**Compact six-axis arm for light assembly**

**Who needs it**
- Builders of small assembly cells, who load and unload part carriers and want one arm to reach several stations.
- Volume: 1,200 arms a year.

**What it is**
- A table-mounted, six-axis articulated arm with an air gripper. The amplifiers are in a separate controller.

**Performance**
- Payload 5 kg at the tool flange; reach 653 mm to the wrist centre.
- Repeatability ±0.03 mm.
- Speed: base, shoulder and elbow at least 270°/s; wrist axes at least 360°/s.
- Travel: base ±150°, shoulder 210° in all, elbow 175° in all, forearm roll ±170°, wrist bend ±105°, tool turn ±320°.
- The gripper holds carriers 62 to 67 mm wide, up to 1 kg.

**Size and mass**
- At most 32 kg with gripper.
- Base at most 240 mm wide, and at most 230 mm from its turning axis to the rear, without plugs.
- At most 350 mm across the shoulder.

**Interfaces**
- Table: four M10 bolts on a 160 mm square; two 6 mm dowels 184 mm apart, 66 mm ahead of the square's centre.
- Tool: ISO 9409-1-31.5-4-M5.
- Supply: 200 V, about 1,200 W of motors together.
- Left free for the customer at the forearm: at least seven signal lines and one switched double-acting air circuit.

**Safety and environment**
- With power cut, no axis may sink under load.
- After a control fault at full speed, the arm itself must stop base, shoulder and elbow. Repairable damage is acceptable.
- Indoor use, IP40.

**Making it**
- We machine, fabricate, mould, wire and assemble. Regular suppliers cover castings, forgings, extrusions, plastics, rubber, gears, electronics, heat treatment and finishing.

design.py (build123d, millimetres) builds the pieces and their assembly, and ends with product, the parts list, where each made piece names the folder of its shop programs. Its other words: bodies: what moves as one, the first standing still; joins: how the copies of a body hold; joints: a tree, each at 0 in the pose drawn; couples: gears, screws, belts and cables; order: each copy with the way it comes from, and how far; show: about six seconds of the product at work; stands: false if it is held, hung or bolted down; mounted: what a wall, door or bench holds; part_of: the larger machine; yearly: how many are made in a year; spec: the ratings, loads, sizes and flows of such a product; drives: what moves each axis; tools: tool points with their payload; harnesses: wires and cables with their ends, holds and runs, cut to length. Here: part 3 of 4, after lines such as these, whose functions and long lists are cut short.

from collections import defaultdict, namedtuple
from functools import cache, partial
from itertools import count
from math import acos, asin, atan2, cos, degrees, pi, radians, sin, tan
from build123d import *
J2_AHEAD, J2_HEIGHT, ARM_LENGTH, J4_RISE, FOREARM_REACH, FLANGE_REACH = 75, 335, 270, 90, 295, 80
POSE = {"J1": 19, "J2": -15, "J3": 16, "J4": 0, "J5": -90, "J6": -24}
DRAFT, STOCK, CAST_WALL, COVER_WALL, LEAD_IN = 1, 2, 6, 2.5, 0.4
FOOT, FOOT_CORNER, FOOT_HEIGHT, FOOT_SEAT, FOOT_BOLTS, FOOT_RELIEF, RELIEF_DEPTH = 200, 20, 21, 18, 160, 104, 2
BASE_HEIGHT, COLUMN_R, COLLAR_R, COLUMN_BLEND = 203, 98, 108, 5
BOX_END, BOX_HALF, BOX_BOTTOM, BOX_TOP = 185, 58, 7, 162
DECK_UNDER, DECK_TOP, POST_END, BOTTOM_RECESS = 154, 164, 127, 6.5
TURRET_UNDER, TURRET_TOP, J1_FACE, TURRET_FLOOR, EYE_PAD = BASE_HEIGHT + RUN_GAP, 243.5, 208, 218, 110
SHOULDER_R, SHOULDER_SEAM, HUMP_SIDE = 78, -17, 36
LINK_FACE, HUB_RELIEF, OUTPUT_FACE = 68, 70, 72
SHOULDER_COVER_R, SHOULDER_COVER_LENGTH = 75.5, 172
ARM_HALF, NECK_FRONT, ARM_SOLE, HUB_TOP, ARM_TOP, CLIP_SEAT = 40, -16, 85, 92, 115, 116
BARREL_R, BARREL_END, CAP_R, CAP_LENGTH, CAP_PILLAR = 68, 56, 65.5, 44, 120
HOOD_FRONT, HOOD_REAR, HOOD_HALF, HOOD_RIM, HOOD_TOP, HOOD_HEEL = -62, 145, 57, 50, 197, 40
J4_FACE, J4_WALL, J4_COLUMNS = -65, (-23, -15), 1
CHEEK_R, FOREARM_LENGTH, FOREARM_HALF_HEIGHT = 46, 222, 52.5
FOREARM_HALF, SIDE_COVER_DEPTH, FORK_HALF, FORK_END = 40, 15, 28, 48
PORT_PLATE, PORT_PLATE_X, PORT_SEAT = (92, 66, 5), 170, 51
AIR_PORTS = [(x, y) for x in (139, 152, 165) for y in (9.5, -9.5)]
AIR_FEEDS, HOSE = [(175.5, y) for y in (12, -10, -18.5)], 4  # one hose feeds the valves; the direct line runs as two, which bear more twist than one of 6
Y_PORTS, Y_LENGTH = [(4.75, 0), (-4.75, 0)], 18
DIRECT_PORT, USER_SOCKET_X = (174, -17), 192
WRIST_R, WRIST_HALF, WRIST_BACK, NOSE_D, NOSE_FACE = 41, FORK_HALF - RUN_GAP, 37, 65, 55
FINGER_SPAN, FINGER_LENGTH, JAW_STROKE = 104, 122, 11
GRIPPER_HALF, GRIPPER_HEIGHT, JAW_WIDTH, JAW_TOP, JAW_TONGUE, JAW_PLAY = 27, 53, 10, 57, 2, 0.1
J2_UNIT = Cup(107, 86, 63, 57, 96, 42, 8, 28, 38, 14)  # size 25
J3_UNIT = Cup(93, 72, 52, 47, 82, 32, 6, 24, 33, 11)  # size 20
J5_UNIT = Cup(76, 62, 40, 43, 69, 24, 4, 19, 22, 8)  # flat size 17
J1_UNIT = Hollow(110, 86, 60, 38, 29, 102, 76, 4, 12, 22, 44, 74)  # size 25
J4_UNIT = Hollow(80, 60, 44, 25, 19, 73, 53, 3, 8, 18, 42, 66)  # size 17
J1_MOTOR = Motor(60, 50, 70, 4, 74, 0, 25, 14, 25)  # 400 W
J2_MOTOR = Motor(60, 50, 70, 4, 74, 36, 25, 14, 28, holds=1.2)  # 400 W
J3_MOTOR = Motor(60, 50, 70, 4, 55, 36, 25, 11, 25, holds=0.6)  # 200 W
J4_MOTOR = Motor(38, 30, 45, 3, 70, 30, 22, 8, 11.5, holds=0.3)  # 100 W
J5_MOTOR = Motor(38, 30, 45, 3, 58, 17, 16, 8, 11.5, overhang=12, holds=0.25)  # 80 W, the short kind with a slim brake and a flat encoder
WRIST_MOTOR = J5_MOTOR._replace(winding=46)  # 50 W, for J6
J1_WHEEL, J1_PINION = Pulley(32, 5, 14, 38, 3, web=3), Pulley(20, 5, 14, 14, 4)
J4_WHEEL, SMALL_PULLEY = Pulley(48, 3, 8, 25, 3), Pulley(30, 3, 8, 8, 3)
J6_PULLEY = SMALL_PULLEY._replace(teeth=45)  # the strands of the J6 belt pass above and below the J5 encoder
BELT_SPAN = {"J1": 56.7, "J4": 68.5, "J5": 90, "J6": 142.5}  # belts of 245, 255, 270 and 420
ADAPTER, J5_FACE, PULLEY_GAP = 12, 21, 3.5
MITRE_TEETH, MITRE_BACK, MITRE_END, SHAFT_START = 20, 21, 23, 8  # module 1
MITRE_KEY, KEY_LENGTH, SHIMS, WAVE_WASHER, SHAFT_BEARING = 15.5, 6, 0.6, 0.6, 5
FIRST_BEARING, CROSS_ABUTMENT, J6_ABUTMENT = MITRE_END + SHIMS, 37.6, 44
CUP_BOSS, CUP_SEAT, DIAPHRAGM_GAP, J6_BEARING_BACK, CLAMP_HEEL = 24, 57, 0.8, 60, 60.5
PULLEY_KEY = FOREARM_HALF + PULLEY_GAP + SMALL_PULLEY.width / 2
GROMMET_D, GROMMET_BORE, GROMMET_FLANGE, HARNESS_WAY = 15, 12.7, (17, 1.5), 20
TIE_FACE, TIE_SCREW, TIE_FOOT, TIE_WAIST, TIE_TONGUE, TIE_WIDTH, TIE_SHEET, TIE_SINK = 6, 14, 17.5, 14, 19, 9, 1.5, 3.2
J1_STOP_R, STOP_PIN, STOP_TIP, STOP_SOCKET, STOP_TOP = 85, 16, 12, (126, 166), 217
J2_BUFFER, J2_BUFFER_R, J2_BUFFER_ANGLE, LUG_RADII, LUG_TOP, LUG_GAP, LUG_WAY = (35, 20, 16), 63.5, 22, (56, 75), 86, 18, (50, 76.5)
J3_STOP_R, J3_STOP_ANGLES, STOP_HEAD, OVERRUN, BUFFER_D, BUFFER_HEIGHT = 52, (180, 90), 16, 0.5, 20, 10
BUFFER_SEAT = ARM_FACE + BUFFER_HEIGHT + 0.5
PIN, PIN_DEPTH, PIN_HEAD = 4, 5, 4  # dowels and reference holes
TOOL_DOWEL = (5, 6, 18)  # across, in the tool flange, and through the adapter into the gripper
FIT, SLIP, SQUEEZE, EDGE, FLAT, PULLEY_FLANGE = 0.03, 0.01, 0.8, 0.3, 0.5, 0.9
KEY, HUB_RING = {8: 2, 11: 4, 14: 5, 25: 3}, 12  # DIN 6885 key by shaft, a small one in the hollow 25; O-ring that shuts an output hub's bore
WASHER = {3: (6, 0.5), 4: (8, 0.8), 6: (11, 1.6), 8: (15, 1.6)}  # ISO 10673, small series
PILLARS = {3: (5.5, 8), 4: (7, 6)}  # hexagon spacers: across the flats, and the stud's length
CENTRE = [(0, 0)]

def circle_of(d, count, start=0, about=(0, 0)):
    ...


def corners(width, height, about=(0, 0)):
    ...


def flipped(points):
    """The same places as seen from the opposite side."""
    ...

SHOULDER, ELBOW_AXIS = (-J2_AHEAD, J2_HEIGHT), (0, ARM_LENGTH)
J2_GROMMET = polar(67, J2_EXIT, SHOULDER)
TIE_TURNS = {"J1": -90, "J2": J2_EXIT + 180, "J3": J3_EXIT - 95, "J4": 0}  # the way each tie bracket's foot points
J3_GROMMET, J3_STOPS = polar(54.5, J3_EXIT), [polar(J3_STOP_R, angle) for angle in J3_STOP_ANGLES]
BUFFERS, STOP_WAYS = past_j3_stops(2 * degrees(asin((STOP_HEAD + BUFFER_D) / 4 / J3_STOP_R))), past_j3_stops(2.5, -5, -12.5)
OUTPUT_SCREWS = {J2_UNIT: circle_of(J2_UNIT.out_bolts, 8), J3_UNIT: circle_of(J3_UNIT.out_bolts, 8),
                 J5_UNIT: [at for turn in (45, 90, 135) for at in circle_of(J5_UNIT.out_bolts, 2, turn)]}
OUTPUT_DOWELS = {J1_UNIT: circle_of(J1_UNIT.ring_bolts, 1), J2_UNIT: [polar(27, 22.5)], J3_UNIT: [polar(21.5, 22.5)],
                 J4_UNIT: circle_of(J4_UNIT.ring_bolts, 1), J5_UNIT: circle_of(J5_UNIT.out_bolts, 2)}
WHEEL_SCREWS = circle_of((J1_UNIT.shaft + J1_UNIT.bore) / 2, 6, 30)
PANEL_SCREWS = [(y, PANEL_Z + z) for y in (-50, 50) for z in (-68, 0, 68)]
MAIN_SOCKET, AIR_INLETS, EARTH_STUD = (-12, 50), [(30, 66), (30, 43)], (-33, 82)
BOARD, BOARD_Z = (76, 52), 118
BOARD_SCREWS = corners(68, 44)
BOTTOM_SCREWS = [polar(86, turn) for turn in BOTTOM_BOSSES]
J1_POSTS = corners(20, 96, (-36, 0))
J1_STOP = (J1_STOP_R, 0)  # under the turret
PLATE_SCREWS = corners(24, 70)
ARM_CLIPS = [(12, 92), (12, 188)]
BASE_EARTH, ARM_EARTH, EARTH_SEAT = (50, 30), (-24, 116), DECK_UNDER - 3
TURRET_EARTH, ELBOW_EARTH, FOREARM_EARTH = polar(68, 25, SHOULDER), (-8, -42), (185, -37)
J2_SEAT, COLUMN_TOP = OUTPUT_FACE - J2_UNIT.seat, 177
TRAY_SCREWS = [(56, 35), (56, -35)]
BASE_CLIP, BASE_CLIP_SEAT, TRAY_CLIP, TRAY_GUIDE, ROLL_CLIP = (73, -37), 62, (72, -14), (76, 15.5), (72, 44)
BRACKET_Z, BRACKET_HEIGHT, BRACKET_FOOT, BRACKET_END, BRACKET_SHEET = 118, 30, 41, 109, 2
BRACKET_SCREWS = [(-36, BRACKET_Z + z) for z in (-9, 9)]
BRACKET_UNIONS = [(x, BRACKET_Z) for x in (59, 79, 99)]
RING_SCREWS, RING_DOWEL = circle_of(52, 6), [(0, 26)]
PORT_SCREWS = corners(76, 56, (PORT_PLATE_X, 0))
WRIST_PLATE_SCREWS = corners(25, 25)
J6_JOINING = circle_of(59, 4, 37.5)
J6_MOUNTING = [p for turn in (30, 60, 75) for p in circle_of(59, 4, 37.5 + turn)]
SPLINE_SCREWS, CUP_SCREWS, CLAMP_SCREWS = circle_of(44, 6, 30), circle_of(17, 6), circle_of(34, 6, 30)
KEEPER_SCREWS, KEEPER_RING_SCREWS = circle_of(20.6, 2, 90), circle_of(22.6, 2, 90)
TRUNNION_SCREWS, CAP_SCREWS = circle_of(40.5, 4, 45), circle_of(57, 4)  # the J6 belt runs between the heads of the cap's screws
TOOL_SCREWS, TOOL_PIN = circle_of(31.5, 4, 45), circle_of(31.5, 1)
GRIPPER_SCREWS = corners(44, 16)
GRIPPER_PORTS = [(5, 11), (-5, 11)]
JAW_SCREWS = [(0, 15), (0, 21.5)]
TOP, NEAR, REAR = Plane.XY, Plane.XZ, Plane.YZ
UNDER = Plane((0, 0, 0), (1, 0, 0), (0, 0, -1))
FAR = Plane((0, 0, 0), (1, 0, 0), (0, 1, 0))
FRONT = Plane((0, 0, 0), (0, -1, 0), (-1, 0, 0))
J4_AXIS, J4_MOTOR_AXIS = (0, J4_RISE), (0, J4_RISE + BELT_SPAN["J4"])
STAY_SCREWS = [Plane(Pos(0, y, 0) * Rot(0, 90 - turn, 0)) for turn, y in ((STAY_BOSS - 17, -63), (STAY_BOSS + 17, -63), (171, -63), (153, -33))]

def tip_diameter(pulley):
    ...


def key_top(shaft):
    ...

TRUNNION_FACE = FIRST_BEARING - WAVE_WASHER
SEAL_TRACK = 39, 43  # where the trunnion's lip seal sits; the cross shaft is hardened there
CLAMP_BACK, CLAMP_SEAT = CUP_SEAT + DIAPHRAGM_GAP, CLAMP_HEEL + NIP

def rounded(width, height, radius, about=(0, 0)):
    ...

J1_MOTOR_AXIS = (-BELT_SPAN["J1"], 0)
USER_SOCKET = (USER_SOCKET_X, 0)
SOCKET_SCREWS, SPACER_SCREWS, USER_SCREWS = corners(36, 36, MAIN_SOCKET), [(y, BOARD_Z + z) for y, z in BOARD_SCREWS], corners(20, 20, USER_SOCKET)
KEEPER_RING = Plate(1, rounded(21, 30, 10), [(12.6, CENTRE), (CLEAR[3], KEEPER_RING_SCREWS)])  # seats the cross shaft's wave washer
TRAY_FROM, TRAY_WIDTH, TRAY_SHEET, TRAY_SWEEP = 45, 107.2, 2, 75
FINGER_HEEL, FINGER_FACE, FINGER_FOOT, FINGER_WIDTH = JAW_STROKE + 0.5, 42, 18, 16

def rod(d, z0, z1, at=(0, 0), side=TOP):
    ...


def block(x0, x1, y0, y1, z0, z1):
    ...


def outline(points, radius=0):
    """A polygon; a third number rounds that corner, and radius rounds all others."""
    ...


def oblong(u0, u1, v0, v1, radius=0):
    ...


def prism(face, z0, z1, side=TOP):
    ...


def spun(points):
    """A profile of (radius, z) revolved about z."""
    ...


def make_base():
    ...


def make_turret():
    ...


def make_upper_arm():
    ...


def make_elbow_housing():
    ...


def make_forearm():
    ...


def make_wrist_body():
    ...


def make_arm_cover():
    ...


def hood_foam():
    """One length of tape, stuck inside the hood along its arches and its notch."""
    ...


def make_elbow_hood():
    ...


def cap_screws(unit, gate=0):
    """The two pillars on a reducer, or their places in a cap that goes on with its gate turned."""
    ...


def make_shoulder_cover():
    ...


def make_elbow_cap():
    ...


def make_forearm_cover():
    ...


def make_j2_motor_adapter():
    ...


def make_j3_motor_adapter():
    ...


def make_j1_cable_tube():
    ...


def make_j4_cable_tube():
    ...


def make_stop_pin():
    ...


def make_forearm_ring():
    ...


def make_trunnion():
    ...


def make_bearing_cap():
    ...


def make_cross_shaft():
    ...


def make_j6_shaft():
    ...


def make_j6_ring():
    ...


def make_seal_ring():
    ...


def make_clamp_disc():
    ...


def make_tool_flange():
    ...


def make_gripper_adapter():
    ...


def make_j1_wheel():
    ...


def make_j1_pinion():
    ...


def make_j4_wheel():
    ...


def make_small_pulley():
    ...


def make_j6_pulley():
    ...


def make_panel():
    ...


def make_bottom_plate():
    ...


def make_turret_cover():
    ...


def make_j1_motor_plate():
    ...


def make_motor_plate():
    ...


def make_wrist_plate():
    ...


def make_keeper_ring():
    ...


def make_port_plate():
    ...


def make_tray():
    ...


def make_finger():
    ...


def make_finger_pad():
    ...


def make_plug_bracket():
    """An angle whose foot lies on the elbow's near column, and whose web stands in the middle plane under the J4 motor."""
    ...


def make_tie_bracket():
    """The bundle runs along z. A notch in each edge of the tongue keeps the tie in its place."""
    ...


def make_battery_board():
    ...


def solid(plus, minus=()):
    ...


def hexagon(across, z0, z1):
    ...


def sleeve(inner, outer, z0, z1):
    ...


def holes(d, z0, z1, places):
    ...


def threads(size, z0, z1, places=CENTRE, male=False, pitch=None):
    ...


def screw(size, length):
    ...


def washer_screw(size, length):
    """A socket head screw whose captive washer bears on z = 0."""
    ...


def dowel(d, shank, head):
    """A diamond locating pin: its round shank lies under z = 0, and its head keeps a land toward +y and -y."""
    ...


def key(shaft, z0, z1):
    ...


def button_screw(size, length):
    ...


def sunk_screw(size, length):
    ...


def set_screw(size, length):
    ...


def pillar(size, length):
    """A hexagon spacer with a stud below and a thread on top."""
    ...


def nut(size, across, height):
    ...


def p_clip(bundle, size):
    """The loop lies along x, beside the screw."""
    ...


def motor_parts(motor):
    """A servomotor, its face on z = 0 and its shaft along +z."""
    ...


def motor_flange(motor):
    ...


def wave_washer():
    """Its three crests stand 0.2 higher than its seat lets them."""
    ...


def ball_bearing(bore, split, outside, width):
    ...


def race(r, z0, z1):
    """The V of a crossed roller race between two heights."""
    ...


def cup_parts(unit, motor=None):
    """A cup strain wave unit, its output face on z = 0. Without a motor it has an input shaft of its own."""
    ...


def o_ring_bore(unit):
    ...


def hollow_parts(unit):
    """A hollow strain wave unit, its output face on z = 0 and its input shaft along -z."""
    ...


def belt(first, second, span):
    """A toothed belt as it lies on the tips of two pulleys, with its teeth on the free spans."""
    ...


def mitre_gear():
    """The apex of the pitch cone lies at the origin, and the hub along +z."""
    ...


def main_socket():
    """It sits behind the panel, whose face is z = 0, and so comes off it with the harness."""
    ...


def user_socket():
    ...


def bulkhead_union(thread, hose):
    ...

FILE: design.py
def y_fitting():
    """Its stem stands in a 6 mm push-in socket, whose mouth is z = 0."""
    return solid([rod(6, -12, 2), prism(outline(rounded(19, 9.5, 4.5)), 2, Y_LENGTH)],
                 [rod(4, -12, 6), block(-6, 6, -1.5, 1.5, 4, 7), *holes(HOSE, 5, Y_LENGTH, Y_PORTS)])


def manifold():
    ports = AIR_PORTS + [DIRECT_PORT]
    return solid([block(131, 179, -22.5, 22.5, -12, 0), *holes(HOSE + 3.8, -16, -6, AIR_FEEDS)],
                 [*holes(5, -6, 0, ports), *holes(8.2, -0.8, 0, ports), *holes(2.5, -12, -6, AIR_PORTS), *holes(HOSE, -16, -7, AIR_FEEDS),
                  block(172.5, 177, -18.5, -10, -10, -6), block(172.9, 178.1, -5.1, 5.1, -12, -7.3)])


def push_in_fitting(d, hose):
    return solid([hexagon(d, 0, 3), rod(d - 0.5, 3, 6), rod(5, -6, 0)], [rod(hose, 1, 6), rod(2.5, -6, 1)])


def gripper_body():
    half, guide, slot = GRIPPER_HALF, GRIPPER_HEIGHT - 9, JAW_WIDTH / 2 + 0.05
    side_holes = [(y, GRIPPER_HEIGHT - 19) for y in (-15, 15)]
    return solid([prism(oblong(-28, 28, -14, 14, 6), 0, 5), prism(oblong(-14, 14, -half, half, 3), 0, GRIPPER_HEIGHT), rod(12 - FIT, -3, 0),
                  *[rod(8, half - 1, half + 6, at, FAR) for at in flipped(GRIPPER_PORTS)]],
                 [*holes(4.5, 0, 5, GRIPPER_SCREWS), *holes(5, 0, 4, TOOL_PIN),
                  *[rod(d, start, 14, at, side) for at in side_holes for side in (FRONT, REAR) for d, start in ((4.5, 0), (8, 11))],
                  block(-11.05, 11.05, 1.9 - half, half - 1.9, guide - 0.05, guide + 6.05), block(-slot, slot, 1.9 - half, half - 1.9, guide, GRIPPER_HEIGHT)])


def gripper_jaw():
    """Each jaw has a slide 39 long, which passes beside the other jaw."""
    guide, end, half = GRIPPER_HEIGHT - 9, GRIPPER_HALF - 2, JAW_WIDTH / 2
    return solid([block(-half, half, FINGER_HEEL, end, guide, JAW_TOP), block(0, 11, FINGER_HEEL, end, guide, guide + 6),
                  block(half + 0.2, 11, JAW_STROKE - end, end, guide, guide + 6)], holes(3, JAW_TOP - 10, JAW_TOP, JAW_SCREWS))


# ---------------------------------------------------------------- parts list
WHITE, BLUE, WHITE_ABS, STEEL, BLACK = "#f1f1ec paint", "#2f4a7d paint", "#f1f1ec plastic", "steel", "blackened steel"
CAST, ALLOY, SHEET_ALLOY, SHEET, TOUGH = "aluminium A356", "aluminium 6061-T6", "aluminium 5052-H32", "steel DC01", "alloy steel 42CrMo4"
HARD_ALLOY = "aluminium 7075-T6"
PIECES, MAKERS = {}, {}


def made(name, maker, material, finish):
    PIECES[name], MAKERS[name] = {"folder": name.lower().replace(" ", "_"), "material": material, "finish": finish}, maker


def bought(name, maker, sold_as, **facts):
    PIECES[name], MAKERS[name] = {"bought": sold_as, **facts}, maker
    return name


# The foundry solution treats and ages the castings to T6 before they are machined, a step that their plans leave out
made("Base", make_base, CAST, BLUE)
made("Turret", make_turret, CAST, WHITE)
made("Upper arm", make_upper_arm, CAST, WHITE)
made("Elbow housing", make_elbow_housing, CAST, WHITE)
made("Forearm", make_forearm, CAST, WHITE)
made("Wrist body", make_wrist_body, CAST, WHITE)
made("Arm cover", make_arm_cover, "ABS", WHITE_ABS)
made("Elbow hood", make_elbow_hood, "ABS", WHITE_ABS)
made("Shoulder cover", make_shoulder_cover, "ABS", WHITE_ABS)
made("Elbow cap", make_elbow_cap, "ABS", WHITE_ABS)
made("Forearm cover", make_forearm_cover, "ABS", WHITE_ABS)
made("J2 motor adapter", make_j2_motor_adapter, ALLOY, "aluminium")
made("J3 motor adapter", make_j3_motor_adapter, ALLOY, "aluminium")
made("Bearing cap", make_bearing_cap, ALLOY, "aluminium")
made("J1 wheel", make_j1_wheel, HARD_ALLOY, "aluminium")
made("J1 pinion", make_j1_pinion, HARD_ALLOY, "aluminium")
made("J4 wheel", make_j4_wheel, HARD_ALLOY, "aluminium")
made("Small pulley", make_small_pulley, HARD_ALLOY, "aluminium")
made("J6 pulley", make_j6_pulley, HARD_ALLOY, "aluminium")
made("J1 cable tube", make_j1_cable_tube, "acetal (POM)", "white plastic")
made("J4 cable tube", make_j4_cable_tube, "acetal (POM)", "white plastic")
made("Forearm ring", make_forearm_ring, ALLOY, "black anodised")
made("Gripper adapter", make_gripper_adapter, ALLOY, "black anodised")
made("Finger", make_finger, ALLOY, "black anodised")
made("Finger pad", make_finger_pad, "rubber NBR", "black rubber")
made("Stop pin", make_stop_pin, "structural steel S355", BLACK)
made("Trunnion", make_trunnion, TOUGH, STEEL)
made("Cross shaft", make_cross_shaft, TOUGH, STEEL)
made("J6 shaft", make_j6_shaft, TOUGH, STEEL)
made("J6 ring", make_j6_ring, TOUGH, BLACK)
made("Seal ring", make_seal_ring, TOUGH, BLACK)
made("Clamp disc", make_clamp_disc, TOUGH, BLACK)
made("Tool flange", make_tool_flange, TOUGH, BLACK)
made("Panel", make_panel, SHEET_ALLOY, BLUE)
made("Bottom plate", make_bottom_plate, SHEET, "zinc steel")
made("J1 motor plate", make_j1_motor_plate, "mild steel S235", "zinc steel")
made("Motor plate", make_motor_plate, SHEET, "zinc steel")
made("Keeper ring", make_keeper_ring, SHEET, "zinc steel")
made("Plug bracket", make_plug_bracket, SHEET, "zinc steel")
made("Tie bracket", make_tie_bracket, SHEET, "zinc steel")
made("Turret cover", make_turret_cover, SHEET_ALLOY, WHITE)
made("Tray", make_tray, SHEET_ALLOY, WHITE)
made("Port plate", make_port_plate, SHEET_ALLOY, WHITE)
made("Wrist plate", make_wrist_plate, SHEET_ALLOY, WHITE)
made("Battery board", make_battery_board, "FR4", "green plastic")

# Each motor sheds its heat through its flange and plate into its casting.
for axis, motor, watts, grams in (("J1", J1_MOTOR, 400, 1200), ("J2", J2_MOTOR, 400, 1700), ("J3", J3_MOTOR, 200, 1300),
                                  ("J4", J4_MOTOR, 100, 680), ("J5", J5_MOTOR, 80, 560), ("Wrist", WRIST_MOTOR, 50, 460)):
    shares = {"motor stator": (0.48 if motor.brake else 0.73, "black paint"), "motor rotor": (0.21, STEEL), "encoder": (0.06, "white plastic"), "brake": (0.25, "dark grey paint")}
    brake = ", brake 24 V" + (f" {motor.holds} N m, spring-applied" if motor.holds else "")
    for part, maker in motor_parts(motor).items():
        bought(f"{axis} {part}", maker, f"AC servomotor 200 V {watts} W, {motor.frame} frame, keyed shaft {motor.shaft} x {motor.reach}, oil seal, 17-bit absolute encoder" + (brake if motor.brake else ""),
               grams=round(grams * shares[part][0]), finish=shares[part][1])

SHARES = {"circular spline": (0.34, STEEL), "bearing ring": (0.3, BLACK), "seal": (0.004, "black rubber"), "output hub": (0.21, STEEL), "flexspline": (0.04, STEEL), "wave generator": (0.106, STEEL)}
for axis, parts, sold_as, grams in (
        ("J1", hollow_parts(J1_UNIT), "strain wave reducer, hollow size 25, 50:1, with crossed roller bearing", 2100),
        ("J2", cup_parts(J2_UNIT, J2_MOTOR), "strain wave reducer, size 25, 100:1, with crossed roller bearing", 1500),
        ("J3", cup_parts(J3_UNIT, J3_MOTOR), "strain wave reducer, size 20, 80:1, with crossed roller bearing", 980),
        ("J4", hollow_parts(J4_UNIT), "strain wave reducer, hollow size 17, 50:1, with crossed roller bearing", 1000),
        ("J5", cup_parts(J5_UNIT), "strain wave reducer, flat size 17, 80:1, with input shaft and crossed roller bearing", 460)):
    for part, maker in parts.items():
        share = SHARES[part][0] + (0.3 if part == "output hub" and "bearing ring" not in parts else 0)
        bought(f"{axis} {part}", maker, sold_as, grams=round(grams * share), finish=SHARES[part][1])
    PIECES[f"{axis} seal"]["material"] = "rubber NBR"
for axis, unit in (("J1", J1_UNIT), ("J4", J4_UNIT)):
    PIECES[f"{axis} circular spline"]["threads"] = threads(unit.screw, -unit.seat, 10 - unit.seat, circle_of(unit.body_bolts, unit.count, 180 / unit.count))
for axis, unit, motor in (("J2", J2_UNIT, J2_MOTOR), ("J3", J3_UNIT, J3_MOTOR)):
    PIECES[f"{axis} output hub"]["threads"] = threads(unit.out_screw, 0, -unit.out_screw - 5.5, OUTPUT_SCREWS[unit])
    PIECES[f"{axis} motor rotor"]["threads"] = threads(4, motor.reach, motor.reach - 10)
PIECES["J5 output hub"]["threads"] = threads(4, 0, -8.5, OUTPUT_SCREWS[J5_UNIT])
PIECES["J1 wave generator"]["threads"] = threads(J1_WHEEL.screw, -J1_UNIT.end, 6 - J1_UNIT.end, WHEEL_SCREWS)

J6_SET = "strain wave reducer, flat component set size 14, 50:1"
bought("J6 circular spline", lambda: solid([sleeve(36.2, 49.98, 46, 51)], holes(3.4, 46, 51, SPLINE_SCREWS)), J6_SET, grams=32, finish=STEEL)
bought("J6 flexspline", lambda: solid([spun([(5, CUP_SEAT), (18, CUP_SEAT), (18, 46), (17.3, 46), (17.3, 56.2), (CUP_BOSS / 2, 56.2), (CUP_BOSS / 2, 55), (5, 55)])],
                                      holes(3.4, 55, CUP_SEAT, CUP_SCREWS)), J6_SET, grams=12, finish=STEEL)
bought("J6 wave generator", lambda: solid([rod(34.5, 46.2, 51), rod(10.4, 44, 47)], [rod(8, 44, 49.5) - block(4 - FLAT, 5, -4, 4, 45.5, 50), rod(3.4, 49, 51)]),
       J6_SET, grams=22, finish=STEEL)
J6_BEARING = "crossed roller bearing 40 x 51 x 5"
bought("J6 bearing inner", lambda: solid([spun([(20, 0), (22.6, 0), *race(22.6, 0.5, 4.5), (22.6, 5), (20, 5)])]), J6_BEARING, grams=13, finish=STEEL)
bought("J6 bearing outer", lambda: solid([spun([(25.5, 0), (22.66, 0), *race(22.66, 0.5, 4.5), (22.66, 5), (25.5, 5)])]), J6_BEARING, grams=14, finish=STEEL)
bought("J6 seal", lambda: solid([spun([(25.65, 0), (25.65, 4), (22.8, 4), (22.1, 1), (23.2, 0.8), (23.6, 3), (24.5, 3), (24.5, 0)])]), "lip seal 45 x 51 x 4",
       material="rubber NBR", grams=2, finish="black rubber")
bought("Shaft seal", lambda: solid([spun([(7.15, 0), (7.15, 4), (4.3, 4), (3.7, 1), (4.7, 0.8), (5.1, 3), (6, 3), (6, 0)])]), "lip seal 8 x 14 x 4",
       material="rubber NBR", grams=1, finish="black rubber")
bought("Wave washer", wave_washer, "wave spring washer for a 16 bore, three waves, 0.15 thick, 1.5 high when free, 12 N at 0.6", flexible=True, material="spring steel", grams=0.1, finish=STEEL)
bought("Gear shims", lambda: solid([sleeve(8, 10, 0, SHIMS)]), "pack of steel shim rings 8 x 10, in steps of 0.05", grams=0.1, finish=STEEL)  # chosen for 0.05 of backlash
bought("Bearing shims", lambda: solid([sleeve(13.5, 15.9, 0, SHIMS)]), "pack of steel shim rings 13.5 x 15.9, in steps of 0.02", grams=0.3, finish=STEEL)  # chosen for 0.01 to 0.03 of end play
bought("Key", lambda: solid([key(8, -KEY_LENGTH / 2, KEY_LENGTH / 2)]), "parallel key DIN 6885 A 2 x 2 x 6", grams=0.2, finish=STEEL)
for name, sizes, grams in (("Link dowel", (PIN, PIN_DEPTH, PIN_HEAD), 0.8), ("Dowel", TOOL_DOWEL, 2.6)):
    bought(name, partial(dowel, *sizes), "diamond locating pin {}, hardened and ground steel, shank p6 x {}, head e7 x {}".format(*sizes), grams=grams, finish=STEEL)
bought("Buffer", lambda: solid([rod(BUFFER_D + 0.3, 0, BUFFER_HEIGHT)]), "polyurethane buffer 20 x 10, 95 Shore A", material="TPU", grams=4, finish="black rubber")
bought("Shoulder buffer", lambda: solid([prism(outline(rounded(*J2_BUFFER[:2], 3)), 0, J2_BUFFER[2])]), "polyurethane buffer block 35 x 20 x 16, 60 Shore D",
       material="TPU", grams=13, finish="black rubber")
bought("Stop sleeve", lambda: solid([sleeve(STOP_TIP - 0.3, STOP_PIN, BASE_HEIGHT, STOP_TOP)]), "polyurethane bush 12 x 16 x 14, 95 Shore A", material="TPU", grams=1.5, finish="black rubber")
bought("Hood foam", hood_foam, "self-adhesive foam tape 6 x 4", material="foam", grams=2, finish="light grey plastic")
# The 688s run open in the gears' grease; the 6805 is the sealed kind, 2RS.
for name, code, sizes in (("Shaft", 688, (8, 11, 16, SHAFT_BEARING)), ("Wrist", 6805, (25, 29.3, 37, 7))):
    for ring, maker in ball_bearing(*sizes).items():
        bought(f"{name} bearing {ring}", maker, f"BEARING {code}")
for axis, first, second, code, grams in (("J1", J1_WHEEL, J1_PINION, "245-5M-12", 12), ("J4", J4_WHEEL, SMALL_PULLEY, "255-3M-6", 4),
                                         ("J5", SMALL_PULLEY, SMALL_PULLEY, "270-3M-6", 4), ("J6", J6_PULLEY, J6_PULLEY, "420-3M-6", 7)):
    bought(f"{axis} belt", partial(belt, first, second, BELT_SPAN[axis]), f"toothed belt HTD {code}", material="rubber CR", grams=grams, finish="black rubber")
bought("Mitre gear", mitre_gear, "stock mitre gear, module 1, 20 teeth, hardened, bore 8 with keyway and set screw", grams=16, finish=STEEL,
       threads=[{"male": False, "d": 3, "pitch": 0.5, "from": [8, 0, MITRE_KEY], "to": [3.5, 0, MITRE_KEY]}])
bought("Grommet", lambda: solid([sleeve(GROMMET_BORE, GROMMET_D + 0.5, -7, 0), sleeve(GROMMET_BORE, GROMMET_FLANGE[0], 0, GROMMET_FLANGE[1])]), "split cable grommet 12.7 x 15",
       material="rubber NBR", grams=1, finish="black rubber")
CLIP_BORES = {"Harness clip": 11.1, "Roll clip": 10, "Harness guide": 19}  # the clips are a little under their bundles; the guide only keeps the J4 bundle on its axis
for name, bore in CLIP_BORES.items():
    bought(name, partial(p_clip, bore, 4), f"P-clip {bore}, nylon", grams=2, finish="black plastic")
bought("Hose clip", partial(p_clip, 8.5, 3), "P-clip 8.5, stainless steel", grams=2, finish="stainless steel")
bought("Washer", lambda: solid([sleeve(10.5, 20, 0, 2)]), "ISO7089 M10")
bought("Anchor bolt", partial(screw, 10, FOOT_SEAT + 2), "socket head anchor screw M10, length to suit the table",
       hosted=True, grams=32, finish="zinc steel", threads=threads(10, 0, -FOOT_SEAT - 2, male=True))
MAIN_INSERT = "18 power pins 500 V 13 A, a leading earth pin, and 36 signal pins 60 V 3 A behind a barrier"
bought("Main socket", main_socket, f"round flange socket for rear mounting, {MAIN_INSERT}", grams=90, finish="dark grey paint", threads=threads(3, -3, -8, corners(36, 36)))
bought("Main plug", lambda: solid([spun([(19, 7), (23, 7), (23, 30, 2), (20, 30), (20, 62), (22, 62), (22, 76, 2), (14, 82), (11, 112, 2), (0, 112), (0, 20), (19, 20)])]),
       f"round cable plug, bayonet, {MAIN_INSERT}", grams=160, finish="black plastic")
bought("User socket", user_socket, "round flange socket, 10 pins, 1 A, with a header at its back", grams=15, finish="black plastic")
bought("User plug", lambda: solid([spun([(9, 3), (11.5, 3), (11.5, 7), (13, 8), (13, 20), (12, 21), (12, 48, 4), (0, 48), (0, 14), (9, 14)]), rod(13, 0, 18, (0, 32), REAR)]),
       "round angled cable plug, 10 pins, bayonet", grams=25, finish="black plastic")
INLETS = {"Air inlet": (10, 4, 16), "Direct inlet": (12, 6, 18)}
for name, (thread, hose, across) in INLETS.items():
    bought(name, partial(bulkhead_union, thread, hose), f"push-in bulkhead union M{thread}x1 for {hose} mm hose", grams=2 * thread, finish="brass",
           threads=threads(thread, 0, -14, male=True, pitch=1))
    bought(f"{name} nut", partial(nut, thread, across, thread / 2), f"ISO4035 M{thread}x1")
PIECES["Air union"], MAKERS["Air union"] = dict(PIECES["Air inlet"]), MAKERS["Air inlet"]  # where the forearm's hoses part from the arm's
bought("Y fitting", y_fitting, "plug-in Y fitting, 6 mm stem to two 4 mm hoses", grams=5, finish="light grey plastic")
bought("Nut M4", partial(nut, 4, 7, 3.2), "ISO4032 M4")
bought("Nut M2.5", partial(nut, 2.5, 5, 2), "ISO4032 M2.5")
bought("Board spacer", partial(nut, 3, 5.5, 12), "hexagon spacer M3 x 12, female, steel", grams=2, finish="zinc steel", threads=threads(3, 0, 12))
bought("Blanking plug", lambda: solid([hexagon(8, 0, 4), rod(5, -6, 0)], [hexagon(4, 1, 4)]), "blanking plug M5 with gasket", grams=2, finish="brass",
       threads=threads(5, 0, -6, male=True))
bought("Air outlet", partial(push_in_fitting, 9, 4), "push-in fitting M5 with gasket, for 4 mm hose", grams=3, finish="brass", threads=threads(5, 0, -6, male=True))
bought("Direct outlet", partial(push_in_fitting, 9.5, 6), "push-in fitting M5 with gasket, for 6 mm hose", grams=4, finish="nickel", threads=threads(5, 0, -6, male=True))
VALVES = "valve manifold with three 5/2 double-solenoid valves 24 V 0.5 W, exhaust silencer and one through line"
bought("Manifold", manifold, VALVES, grams=65, finish="aluminium", threads=threads(5, 0, -6, AIR_PORTS + [DIRECT_PORT]))
bought("Valve", lambda: solid([block(-5, 5, -22.5, 22.5, -11, 0), block(-5, 5, -9, 9, -14, 0)]), VALVES, grams=22, finish="light grey plastic")
GRIPPER = "air gripper cylinder, bore 20, stroke 22, long T-slot guides for 10 N m, jaws geared by a rack, with reed switch"
bought("Gripper body", gripper_body, GRIPPER, grams=230, finish="aluminium")
for name in ("Gripper jaw", "Gripper second jaw"):
    bought(name, gripper_jaw, GRIPPER, grams=25, finish=BLACK, threads=threads(3, JAW_TOP, JAW_TOP - 10, JAW_SCREWS))

# ---------------------------------------------------------------- frames in the pose
FLIP = Rot(180, 0, 0)
BASE = Location()
TURRET = Rot(0, 0, POSE["J1"])
ARM = TURRET * Pos(-J2_AHEAD, 0, J2_HEIGHT) * Rot(0, POSE["J2"], 0)
ELBOW = ARM * Pos(0, 0, ARM_LENGTH) * Rot(0, POSE["J3"], 0)
FOREARM = ELBOW * Pos(-FOREARM_REACH, 0, J4_RISE) * Rot(POSE["J4"], 0, 0)
WRIST = FOREARM * Rot(0, POSE["J5"], 0)
NOSE = WRIST * FRONT.location
FLANGE = WRIST * Rot(POSE["J6"], 0, 0) * FRONT.location
HAND = FLANGE * Pos(0, 0, FLANGE_REACH + 15)


def on(link, side, height=0, at=(0, 0)):
    """The frame on one side of a link."""
    return link * side.location * Pos(*at, height)


def up(z):
    return Pos(0, 0, z)


def point(frame, *local):
    return [round(v, 3) for v in (frame * Pos(*local)).position]


def way(frame, *local):
    return [round(v, 6) for v in (frame * Pos(*local)).position - frame.position]


# ---------------------------------------------------------------- copies, in their order of assembly
PLACES, BODIES, JOINS = defaultdict(list), defaultdict(list, base=[]), []


def put(piece, body, frame):
    PLACES[piece].append(frame)
    BODIES[body].append(name := f"{piece}-{len(PLACES[piece])}")
    return name


def step(copies, frame, travel=60):
    """Copies that come in along the frame's z axis; a negative travel brings them from below."""
    return {"put": copies, "from": way(frame, 0, 0, 1 if travel > 0 else -1), "travel": abs(travel)}


def fit(piece, body, frame, travel=60, join=None):
    name = put(piece, body, frame)
    JOINS.extend([[name, *join]] if join else [])
    return step([name], frame, travel)


def group(name, steps, frame, travel):
    return [{"group": name, "steps": steps}, step([f"@{name}"], frame, travel)]


def screws(size, length, body, frame, places=CENTRE, button=False, bright=False):
    # Socket heads are class 12.9 and button heads 10.9. Screws and set screws go in with thread locker. Those that hold an ABS cover, and their pillars,
    # have a dry nylon patch instead, because the liquid cracks ABS. Neither is a join here
    title, maker, standard = ("Button screw", button_screw, "ISO7380") if button else ("Screw", screw, "ISO4762")
    piece = bought(f"{title} M{size}x{length}", partial(maker, size, length), f"{standard} M{size}x{length}", finish="nickel" if button or bright else BLACK)
    return step([put(piece, body, frame * Pos(at)) for at in places], frame, length + 5)


def washer_screws(size, length, body, frame, places):
    """Where a joint's screws bear on a casting. They are tightened to 150 MPa under the washer: M8 27 N m, M6 11, M4 4, M3 1.7."""
    free = length - WASHER[size][1]
    piece = bought(f"Washer screw M{size}x{length}", partial(washer_screw, size, length), f"socket head screw M{size}x{length}, class 12.9, with captive washer to ISO 10644",
                   grams=round(size * size * (length + 2.5 * size) / 180, 1), finish=BLACK, threads=threads(size, 0, -free, male=True))
    return step([put(piece, body, frame * Pos(at)) for at in places], frame, length + 5)


def sunk_screws(size, length, body, frame, places):
    piece = bought(f"Countersunk screw M{size}x{length}", partial(sunk_screw, size, length), f"ISO10642 M{size}x{length}", finish=BLACK)
    return step([put(piece, body, frame * Pos(at)) for at in places], frame, length + 5)


def dowels(places, body, frame, seat, piece="Link dowel"):
    """Dowels that are pressed into the copy under the frame's face, with their lands across the radius."""
    names = [put(piece, body, frame * Pos(x, y) * Rot(0, 0, degrees(atan2(y, x)))) for x, y in places]
    JOINS.extend([name, seat, "press"] for name in names)
    return step(names, frame, 15)


def pillars(size, length, body, frame, places):
    piece = bought(f"Pillar M{size}x{length}", partial(pillar, size, length), f"hexagon spacer M{size} x {length}, male and female, aluminium", finish="aluminium",
                   grams=round(length * size / 40) + 1, threads=threads(size, 0, -PILLARS[size][1], male=True) + threads(size, length, length - 8))
    return step([put(piece, body, frame * Pos(at)) for at in places], frame, 12)


def o_ring(bore, cord, body, frame, places=CENTRE, travel=20):
    """O-rings in seats four fifths of their cord deep, under the frame's face."""
    piece = bought(f"O ring {bore}x{cord}", partial(solid, [Solid.make_torus((bore + cord) / 2, cord / 2)]), f"ORING {bore}x{cord}")
    return step([put(piece, body, frame * Pos(*at, -0.4 * cord)) for at in places], frame, travel)


def grub(size, body, frame, shaft, height, length=4, travel=14):
    """A set screw on the key of a shaft, which faces the frame's +x."""
    piece = bought(f"Set screw M{size}x{length}", partial(set_screw, size, length), f"ISO4026 M{size}x{length}")
    return fit(piece, body, on(frame, REAR, key_top(shaft) + length, (0, height)), travel)


def key_in(body, frame, height):
    return step([put("Key", body, frame * up(height))], on(frame, REAR), 5)


def pulley_on(piece, pulley, body, frame, turned_over=False):
    """A pulley that is pushed down onto the frame's origin; of each pair, one has its flange outward."""
    seat = frame * up(pulley.width) * FLIP if turned_over else frame
    return [step([put(piece, body, seat)], frame, 30),
            screws(pulley.screw, 8, body, seat * up(pulley.width), WHEEL_SCREWS) if pulley.web else
            grub(pulley.screw, body, seat, pulley.bore, (pulley.width + PULLEY_FLANGE) / 2, travel=round(tip_diameter(pulley) - pulley.bore) / 2 + 4)]


def motor_on(name, motor, link, rotor, frame):
    copies = [put(f"{name} {part}", rotor if part == "motor rotor" else link, frame) for part in motor_parts(motor)]
    return [step(copies, frame, -40), screws(motor.screw, {3: 8, 4: 12}[motor.screw], link, frame * FLIP * up(motor_flange(motor)), circle_of(motor.bolts, 4, 45))]


def reducer(axis, fixed, frame, moving, out_frame):
    places = {"circular spline": (fixed, frame), "bearing ring": (fixed, frame), "seal": (moving, out_frame) if axis in ("J1", "J4") else (fixed, frame),
              "output hub": (moving, out_frame), "flexspline": (moving, out_frame), "wave generator": (f"{axis} input", frame)}
    return [put(f"{axis} {part}", *place) for part, place in places.items() if f"{axis} {part}" in PIECES]


def direct_drive(axis, unit, motor, link, frame, out_frame):
    """Reducer, O-rings, adapter and motor are joined on the bench and go into their link as one."""
    face = frame * up(-unit.back - ADAPTER)
    return group(f"{axis} drive", [
        {"put": reducer(axis, link, frame, "upper arm", out_frame)},
        o_ring(o_ring_bore(unit), 1.5, link, frame * up(-unit.back) * FLIP),
        fit(f"{axis} motor adapter", link, face, -20),
        o_ring(motor.pilot, 1, link, face * FLIP),
        *motor_on(axis, motor, link, f"{axis} input", face),
        screws(4, 10, f"{axis} input", face * up(motor.reach + 2)),
    ], frame, -220) + [screws(5, 35, link, face * FLIP, circle_of(unit.bolts, 8, 22.5)), o_ring(HUB_RING, 1.5, "upper arm", out_frame)]


def belt_drive(axis, name, motor, link, frame, turn, pulley=("Small pulley", SMALL_PULLEY), turned_over=False):
    """A small motor on its slotted plate; the frame lies on the driven axis, with x toward the motor."""
    face = frame * Pos(BELT_SPAN[axis], 0, 0)
    inward = axis != "J4"
    return group(f"{axis} motor", [
        {"put": [put("Motor plate", link, face)]},
        *motor_on(name, motor, link, f"{axis} rotor", face * Rot(0, 0, turn)),
        *pulley_on(*pulley, f"{axis} rotor", face * Rot(0, 0, turn) * up(PULLEY_GAP), turned_over),
    ], frame, 110 if inward else -150) + [
        {"put": [put(f"{axis} belt", link, frame * up(PULLEY_GAP))], "in_place": "wound"},  # endless: looped over the pulleys, and tightened by sliding the motor
        screws(3, 10, link, face * up(3) if inward else face * FLIP, PLATE_SCREWS)]


def bearing(name, frame, inner, outer, travel, shaft=None):
    """inner and outer: the body of each ring. The inner ring is pressed on the shaft, if one is named; the outer slides into an H7 seat."""
    copies = [put(f"{name} bearing {ring}", body, frame) for ring, body in (("inner", inner), ("outer", outer))]
    JOINS.extend([[copies[0], shaft, "press"]] if shaft else [])  # the ball bearings' shafts are ground to j5, drawn at their nominal size
    return step(copies, frame, travel)


def clip_on_tray(clip, at, turn, length):
    """A clip on a pillar, whose stud goes through the tray into a nut."""
    frame = on(ELBOW, TOP, HOOD_RIM + TRAY_SHEET, at) * Rot(0, 0, turn)
    return [pillars(4, length, "elbow", frame, CENTRE), fit("Nut M4", "elbow", frame * FLIP * up(TRAY_SHEET), 10),
            fit(clip, "elbow", frame * up(length), 20), screws(4, 8, "elbow", frame * up(length + 2))]


def tie_bracket(axis, body, face, grommet_in=None):
    """The tongue stands out over a grommet, or without one reaches in through the harness way."""
    floor = face * Rot(0, 0, TIE_TURNS[axis]) * up(-TIE_SINK)
    grommet = [fit("Grommet", body, floor * up(-GROMMET_FLANGE[1]), 40, (grommet_in, "press"))] if grommet_in else []
    return [*grommet, step([put("Tie bracket", body, floor if grommet else floor * up(TIE_SHEET) * FLIP)], face, 30),
            screws(3, 6, body, floor * up(TIE_SHEET), [(TIE_SCREW, 0)], button=True)]


J1_OUT, J1_MOTOR_FACE = TURRET * up(J1_FACE), Pos(*J1_MOTOR_AXIS, POST_END - 5) * Rot(0, 0, 90)
J2_OUT, J2_DRIVE = on(ARM, NEAR, OUTPUT_FACE), on(TURRET, NEAR, OUTPUT_FACE, SHOULDER)
J3_OUT, J3_DRIVE = on(ARM, NEAR, OUTPUT_FACE, ELBOW_AXIS), on(ELBOW, NEAR, OUTPUT_FACE) * Rot(0, 0, 90)
J4_OUT, J4_DRIVE = on(FOREARM, FRONT, -FOREARM_REACH - J4_FACE), on(ELBOW, FRONT, -J4_FACE, J4_AXIS) * Rot(0, 0, 90)
J5_OUT, J5_DRIVE = on(WRIST, NEAR, -J5_FACE), on(FOREARM, NEAR, -J5_FACE)
J4_BELT = J4_DRIVE * up(J4_FACE - J4_COLUMNS - 3)
J2_BACK, J3_BACK = (drive * up(-unit.back - ADAPTER) * FLIP for drive, unit in ((J2_DRIVE, J2_UNIT), (J3_DRIVE, J3_UNIT)))

CROSS, PANEL_FACE, PORT_FACE = on(WRIST, NEAR), on(BASE, REAR, BOX_END + 3), on(FOREARM, TOP, PORT_SEAT + 2)
PANEL_INSIDE, Y_FITTING = on(BASE, FRONT, -BOX_END, (0, BOARD_Z)), PANEL_FACE * Pos(*AIR_INLETS[1], -14) * FLIP
BASE_CLIP_FACE, BRACKET_FACE = Pos(*BASE_CLIP, BASE_CLIP_SEAT) * Rot(0, 0, 210) * FLIP, on(ELBOW, NEAR, BRACKET_SHEET)
EARTH_SEATS = {  # each link's earth screw; its wire leaves along x
    "base": Pos(*BASE_EARTH, EARTH_SEAT) * Rot(0, 0, -80) * FLIP, "turret": on(TURRET, NEAR, 2 - SHOULDER_SEAM, TURRET_EARTH) * Rot(0, 0, -90) * FLIP,
    "upper arm": on(ARM, NEAR, CLIP_SEAT, ARM_EARTH) * Rot(0, 0, 90), "elbow": on(ELBOW, TOP, COLUMN_TOP, ELBOW_EARTH),
    "forearm": on(FOREARM, NEAR, FOREARM_HALF, FOREARM_EARTH) * Rot(0, 0, 90)}
EARTH_STEPS = {link: screws(4, 8, link, frame) for link, frame in EARTH_SEATS.items()}
USER_PLUG = PORT_FACE * Pos(USER_SOCKET) * Rot(0, 0, 140)

WAIST_STEPS = [
    {"put": [put("Base", "base", BASE)]},
    fit("Stop pin", "base", Pos(J1_STOP), 90, ("Base-1", "press")),
    fit("Stop sleeve", "base", Pos(J1_STOP), 20, ("Stop pin-1", "press")),
    *group("turret", [
        {"put": [put("Turret", "turret", TURRET)]},
        *tie_bracket("J1", "turret", on(TURRET, UNDER, -J1_FACE - 2)),
        fit("J1 cable tube", "turret", J1_OUT, -20),
        dowels(OUTPUT_DOWELS[J1_UNIT], "turret", J1_OUT * FLIP, "Turret-1"),
        step(reducer("J1", "base", up(J1_FACE), "turret", J1_OUT), J1_OUT, -100),
        screws(4, 30, "turret", J1_OUT * FLIP * up(J1_UNIT.step), circle_of(J1_UNIT.ring_bolts, 12, 15)),
    ], BASE, 120),
    washer_screws(4, 20, "base", on(BASE, UNDER, -DECK_UNDER), circle_of(J1_UNIT.body_bolts, 12, 15)),
    *pulley_on("J1 wheel", J1_WHEEL, "J1 input", up(145) * FLIP),
    {"group": "J1 motor", "steps": [
        {"put": [put("J1 motor plate", "base", up(POST_END - 5))]},
        *motor_on("J1", J1_MOTOR, "base", "J1 rotor", J1_MOTOR_FACE),
        *pulley_on("J1 pinion", J1_PINION, "J1 rotor", J1_MOTOR_FACE * up(9))]},
    {"put": ["@J1 motor"], "path": [[0, 0, -2], [10, 0, 0], [0, 0, -160]]},
    {"put": [put("J1 belt", "base", up(131) * Rot(0, 0, 180))], "in_place": "wound"},  # endless: looped over the pulleys, and tightened by sliding the motor
    screws(5, 16, "base", on(BASE, UNDER, 5 - POST_END), J1_POSTS),
    EARTH_STEPS["base"],
    fit("Harness clip", "base", BASE_CLIP_FACE, 70),
    screws(4, 10, "base", BASE_CLIP_FACE * up(2)),
]
BOTTOM_STEPS = [
    fit("Bottom plate", "base", up(BOTTOM_RECESS - 1.5), -20),
    screws(4, 8, "base", on(BASE, UNDER, 1.5 - BOTTOM_RECESS), BOTTOM_SCREWS, button=True),
]
SHOULDER_STEPS = [
    *direct_drive("J2", J2_UNIT, J2_MOTOR, "turret", J2_DRIVE, J2_OUT),
    pillars(4, SHOULDER_COVER_LENGTH - 2, "turret", J2_BACK, cap_screws(J2_UNIT)),
    *tie_bracket("J2", "turret", on(TURRET, NEAR, LINK_FACE, J2_GROMMET), "Turret-1"),
    EARTH_STEPS["turret"],
    *group("upper arm", [
        {"put": [put("Upper arm", "upper arm", ARM)]},
        *[dowels(flipped(OUTPUT_DOWELS[unit]), "upper arm", frame * FLIP, "Upper arm-1") for unit, frame in ((J2_UNIT, J2_OUT), (J3_UNIT, J3_OUT))],
        *[fit("Shoulder buffer", "upper arm", on(ARM, NEAR, LUG_TOP + 1) * Rot(0, 0, hand * J2_BUFFER_ANGLE) * Pos(0, J2_BUFFER_R) * FLIP, 25, ("Upper arm-1", "glue"))
          for hand in (1, -1)],  # glued at the closed end only, so that it is free to shorten
    ], J2_OUT, 60),
    washer_screws(8, 25, "upper arm", on(ARM, NEAR, 83), OUTPUT_SCREWS[J2_UNIT]),
    step([put("Harness clip", "upper arm", on(ARM, NEAR, CLIP_SEAT, at) * Rot(0, 0, 90)) for at in ARM_CLIPS], J2_OUT),
    screws(4, 10, "upper arm", on(ARM, NEAR, CLIP_SEAT + 2), ARM_CLIPS),
    EARTH_STEPS["upper arm"],
    *[fit("Buffer", "upper arm", on(ARM, NEAR, BUFFER_SEAT, at) * FLIP, 20, ("Upper arm-1", "press")) for at in BUFFERS],
]
ELBOW_STEPS = [
    *group("elbow", [
        {"put": [put("Elbow housing", "elbow", ELBOW)]},
        *direct_drive("J3", J3_UNIT, J3_MOTOR, "elbow", J3_DRIVE, J3_OUT),
        pillars(4, CAP_PILLAR, "elbow", J3_BACK, cap_screws(J3_UNIT)),
        screws(10, 14, "elbow", on(ELBOW, NEAR, LINK_FACE), J3_STOPS),
        *[screws(4, 5, "elbow", on(ELBOW, side, BARREL_R)) for side in STAY_SCREWS],
        *tie_bracket("J3", "elbow", on(ELBOW, NEAR, LINK_FACE, J3_GROMMET), "Elbow housing-1"),
    ], J3_OUT, -30),
    washer_screws(6, 25, "upper arm", on(ARM, NEAR, ARM_SOLE, ELBOW_AXIS), OUTPUT_SCREWS[J3_UNIT]),
]
WRIST_STEPS = [
    {"put": [put("Wrist body", "wrist", WRIST)]},
    dowels(flipped(OUTPUT_DOWELS[J5_UNIT]), "wrist", J5_OUT * FLIP, "Wrist body-1"),
    fit("Bearing shims", "wrist", NOSE * up(FIRST_BEARING - SHIMS), 40),
    *group("J6 shaft", [
        {"put": [put("J6 shaft", "J6 input", NOSE)]},
        *[bearing("Shaft", NOSE * up(z), "J6 input", "wrist", travel, "J6 shaft-1") for z, travel in ((FIRST_BEARING, -30), (J6_ABUTMENT - SHAFT_BEARING, 30))],
        fit("Gear shims", "J6 input", NOSE * up(MITRE_END), -30),
        key_in("J6 input", NOSE, MITRE_KEY),
    ], NOSE, 60),
    screws(3, 6, "wrist", NOSE * up(J6_ABUTMENT), KEEPER_SCREWS, button=True),
    fit("J6 wave generator", "J6 input", NOSE, 30),
    screws(3, 6, "J6 input", NOSE * up(51), button=True),
    fit("J6 circular spline", "wrist", NOSE, 30),
    screws(3, 10, "wrist", NOSE * up(51), SPLINE_SCREWS, button=True),
    *group("J6 output", [  # liquid gasket on the faces of both rings keeps the grease in
        {"put": [put("J6 ring", "wrist", NOSE)]},
        bearing("J6", NOSE * up(J6_BEARING_BACK), "flange", "wrist", 20),
        fit("Seal ring", "wrist", NOSE, 20),
        screws(2.5, 10, "wrist", NOSE * up(70), J6_JOINING, bright=True),
        fit("J6 seal", "wrist", NOSE * up(67.5), 20, ("Seal ring-1", "press")),
        *group("tool flange", [{"put": [put("Tool flange", "flange", FLANGE)]},
                               dowels(TOOL_PIN, "flange", FLANGE * up(FLANGE_REACH), "Tool flange-1", "Dowel")], FLANGE, 30),
        fit("Clamp disc", "flange", FLANGE, -20),
        sunk_screws(2.5, 8, "flange", FLANGE * up(CLAMP_BACK) * FLIP, CLAMP_SCREWS),  # tightened crosswise to 0.6 N m
        fit("J6 flexspline", "flange", FLANGE, -20),
        screws(3, 10, "flange", FLANGE * up(55) * FLIP, CUP_SCREWS),
    ], NOSE, 30),
    screws(2.5, 20, "wrist", NOSE * up(70), J6_MOUNTING),
]
FOREARM_STEPS = [
    {"put": [put("Forearm", "forearm", FOREARM)]},
    *group("wrist", WRIST_STEPS, NOSE, 110),
    *group("J5 reducer", [{"put": reducer("J5", "forearm", J5_DRIVE, "wrist", J5_OUT)}, o_ring(HUB_RING, 1.5, "wrist", J5_OUT)], J5_DRIVE, -40),
    screws(3, 10, "forearm", on(FOREARM, FAR, FOREARM_HALF + 3), circle_of(J5_UNIT.bolts, 8)),
    washer_screws(4, 12, "wrist", J5_OUT * up(5), OUTPUT_SCREWS[J5_UNIT]),
    fit("Mitre gear", "J6 input", NOSE, -80),
    grub(3, "J6 input", NOSE, 8, MITRE_KEY),
    *group("trunnion", [  # bedded in liquid gasket
        {"put": [put("Cross shaft", "cross shaft", CROSS)]},
        *[bearing("Shaft", CROSS * up(z), "cross shaft", "wrist", travel, "Cross shaft-1") for z, travel in ((FIRST_BEARING, -30), (CROSS_ABUTMENT - SHAFT_BEARING, 30))],
        fit("Trunnion", "wrist", CROSS, 40),
        fit("Shaft seal", "wrist", CROSS * up(SEAL_TRACK[0]), 20, ("Trunnion-1", "press")),
        fit("Wave washer", "wrist", CROSS * up(TRUNNION_FACE), -30),
        fit("Keeper ring", "wrist", CROSS * up(TRUNNION_FACE) * FLIP, 30),
        screws(3, 6, "wrist", CROSS * up(TRUNNION_FACE - KEEPER_RING.thickness) * FLIP, KEEPER_RING_SCREWS, button=True),
        fit("Gear shims", "cross shaft", CROSS * up(MITRE_END), -30),
        key_in("cross shaft", CROSS, MITRE_KEY),
        fit("Mitre gear", "cross shaft", CROSS, -30),
        grub(3, "cross shaft", CROSS, 8, MITRE_KEY),
    ], CROSS, 50),
    screws(3, 10, "wrist", CROSS * up(28.5), TRUNNION_SCREWS),
    o_ring(25, 1.5, "wrist", on(WRIST, REAR, WRIST_BACK)),
    fit("Wrist plate", "wrist", on(WRIST, REAR, WRIST_BACK), 20),
    screws(3, 8, "wrist", on(WRIST, REAR, WRIST_BACK + 3), WRIST_PLATE_SCREWS, button=True),
    bearing("Wrist", CROSS * up(33), "wrist", "forearm", 30, "Trunnion-1"),
    fit("Bearing cap", "forearm", on(FOREARM, NEAR), 30),
    screws(3, 10, "forearm", on(FOREARM, NEAR, FOREARM_HALF + 3), CAP_SCREWS),
    *pulley_on("Small pulley", SMALL_PULLEY, "J5 input", on(FOREARM, FAR, FOREARM_HALF + PULLEY_GAP), True),
    *belt_drive("J5", "J5", J5_MOTOR, "forearm", on(FOREARM, FAR, FOREARM_HALF), 90),
    key_in("cross shaft", CROSS, PULLEY_KEY),
    *pulley_on("J6 pulley", J6_PULLEY, "cross shaft", CROSS * up(FOREARM_HALF + PULLEY_GAP)),
    *belt_drive("J6", "Wrist", WRIST_MOTOR, "forearm", on(FOREARM, NEAR, FOREARM_HALF), 0, ("J6 pulley", J6_PULLEY), True),  # flange outward, clear of the motor screws' tips
    EARTH_STEPS["forearm"],
    *group("port plate", [
        {"put": [put("Manifold", "forearm", PORT_FACE * up(-2)), *[put("Valve", "forearm", PORT_FACE * Pos(x, 0, -14)) for x, _ in AIR_PORTS[::2]]]},
        o_ring(6, 1, "forearm", PORT_FACE * up(-2), AIR_PORTS + [DIRECT_PORT]),
        *group("user socket", [
            {"put": [put("Port plate", "forearm", PORT_FACE * up(-2))]},
            fit("User socket", "forearm", PORT_FACE * Pos(USER_SOCKET), 30),
            screws(2.5, 8, "forearm", PORT_FACE * up(3), USER_SCREWS),
            step([put("Nut M2.5", "forearm", PORT_FACE * Pos(*at, -4) * Rot(0, 0, 30)) for at in USER_SCREWS], PORT_FACE, -25),
        ], PORT_FACE, 20),
        step([put(piece, "forearm", PORT_FACE * Pos(at)) for piece, places in (  # the gripper takes both ports of the last valve
            ("Blanking plug", AIR_PORTS[:-2]), ("Air outlet", AIR_PORTS[-2:]), ("Direct outlet", [DIRECT_PORT])) for at in places], PORT_FACE, 20),
    ], PORT_FACE, 50),
    screws(3, 6, "forearm", PORT_FACE, PORT_SCREWS, button=True),
    *tie_bracket("J4", "forearm", on(FOREARM, REAR, FOREARM_LENGTH - 3)),
    dowels(RING_DOWEL, "forearm", on(FOREARM, REAR, FOREARM_LENGTH), "Forearm-1"),
    fit("Forearm ring", "forearm", J4_OUT, -20),
    screws(4, 12, "forearm", J4_OUT * up(4.4) * FLIP, RING_SCREWS),
    fit("J4 cable tube", "forearm", J4_OUT, -20),
    dowels(OUTPUT_DOWELS[J4_UNIT], "forearm", J4_OUT * FLIP, "Forearm ring-1"),
    step(reducer("J4", "elbow", J4_DRIVE, "forearm", J4_OUT), J4_OUT, -90),
    screws(3, 25, "forearm", J4_OUT * FLIP * up(J4_UNIT.step), circle_of(J4_UNIT.ring_bolts, 8, 22.5)),
]
ROLL_STEPS = [
    *group("forearm", FOREARM_STEPS, J4_OUT, 100),
    washer_screws(3, 16, "elbow", on(ELBOW, REAR, J4_WALL[1], J4_AXIS), circle_of(J4_UNIT.body_bolts, 8, 22.5)),
    *pulley_on("J4 wheel", J4_WHEEL, "J4 input", J4_BELT * up(PULLEY_GAP + J4_WHEEL.width) * FLIP),
    *belt_drive("J4", "J4", J4_MOTOR, "elbow", J4_BELT, -90),
    *group("tray", [
        {"put": [put("Tray", "elbow", on(ELBOW, TOP, HOOD_RIM))]},
        *clip_on_tray("Harness clip", TRAY_CLIP, 150, 10),
        *clip_on_tray("Harness guide", TRAY_GUIDE, 180, 25),
        *clip_on_tray("Roll clip", ROLL_CLIP, 180, 10),
    ], on(ELBOW, REAR), 110),
    screws(4, 8, "elbow", on(ELBOW, TOP, HOOD_RIM + TRAY_SHEET), TRAY_SCREWS),
    EARTH_STEPS["elbow"],
    *group("plug bracket", [
        {"put": [put("Plug bracket", "elbow", ELBOW)]},
        step([put("Air union", "elbow", BRACKET_FACE * Pos(at) * Rot(0, 0, 30)) for at in BRACKET_UNIONS], BRACKET_FACE, 30),
        step([put("Air inlet nut", "elbow", BRACKET_FACE * Pos(*at, -BRACKET_SHEET) * Rot(0, 0, 30) * FLIP) for at in BRACKET_UNIONS], BRACKET_FACE, -30),
    ], on(ELBOW, REAR), 150),
    BRACKET_STEP := screws(3, 8, "elbow", on(ELBOW, REAR, J4_COLUMNS + BRACKET_SHEET), BRACKET_SCREWS),
]
PANEL_STEPS = [
    *group("panel", [
        {"put": [put("Panel", "base", PANEL_FACE * up(-3))]},
        fit("Main socket", "base", PANEL_FACE * Pos(MAIN_SOCKET), -30),
        screws(3, 8, "base", PANEL_FACE, SOCKET_SCREWS + SPACER_SCREWS, button=True),
        step([put(name, "base", PANEL_FACE * Pos(at)) for name, at in zip(INLETS, AIR_INLETS)], PANEL_FACE, 30),
        step([put(f"{name} nut", "base", PANEL_FACE * Pos(*at, -3) * FLIP) for name, at in zip(INLETS, AIR_INLETS)], PANEL_FACE, -30),
        fit("Y fitting", "base", Y_FITTING, 20, ("Direct inlet-1", "press")),  # its stem is pushed into the union's seal and collet
        PANEL_EARTH_STEP := screws(4, 8, "base", PANEL_FACE, [EARTH_STUD], button=True),
        fit("Nut M4", "base", PANEL_FACE * Pos(*EARTH_STUD, -3) * FLIP, 10),
        step([put("Board spacer", "base", PANEL_INSIDE * Pos(at)) for at in BOARD_SCREWS], PANEL_INSIDE, 10),
        fit("Battery board", "base", PANEL_INSIDE * up(12), 20),
        screws(3, 6, "base", PANEL_INSIDE * up(13.6), BOARD_SCREWS, button=True),
    ], PANEL_FACE, 60),
    screws(4, 10, "base", PANEL_FACE, PANEL_SCREWS, button=True),
]
HOOD = on(ELBOW, TOP, HOOD_RIM)


def drafted_wall(link, side, reach, rise):
    """The frame of a screw head on a cover's drafted wall, rise above its rim."""
    return on(link, side, reach - (rise - 1) * tan(radians(DRAFT)))
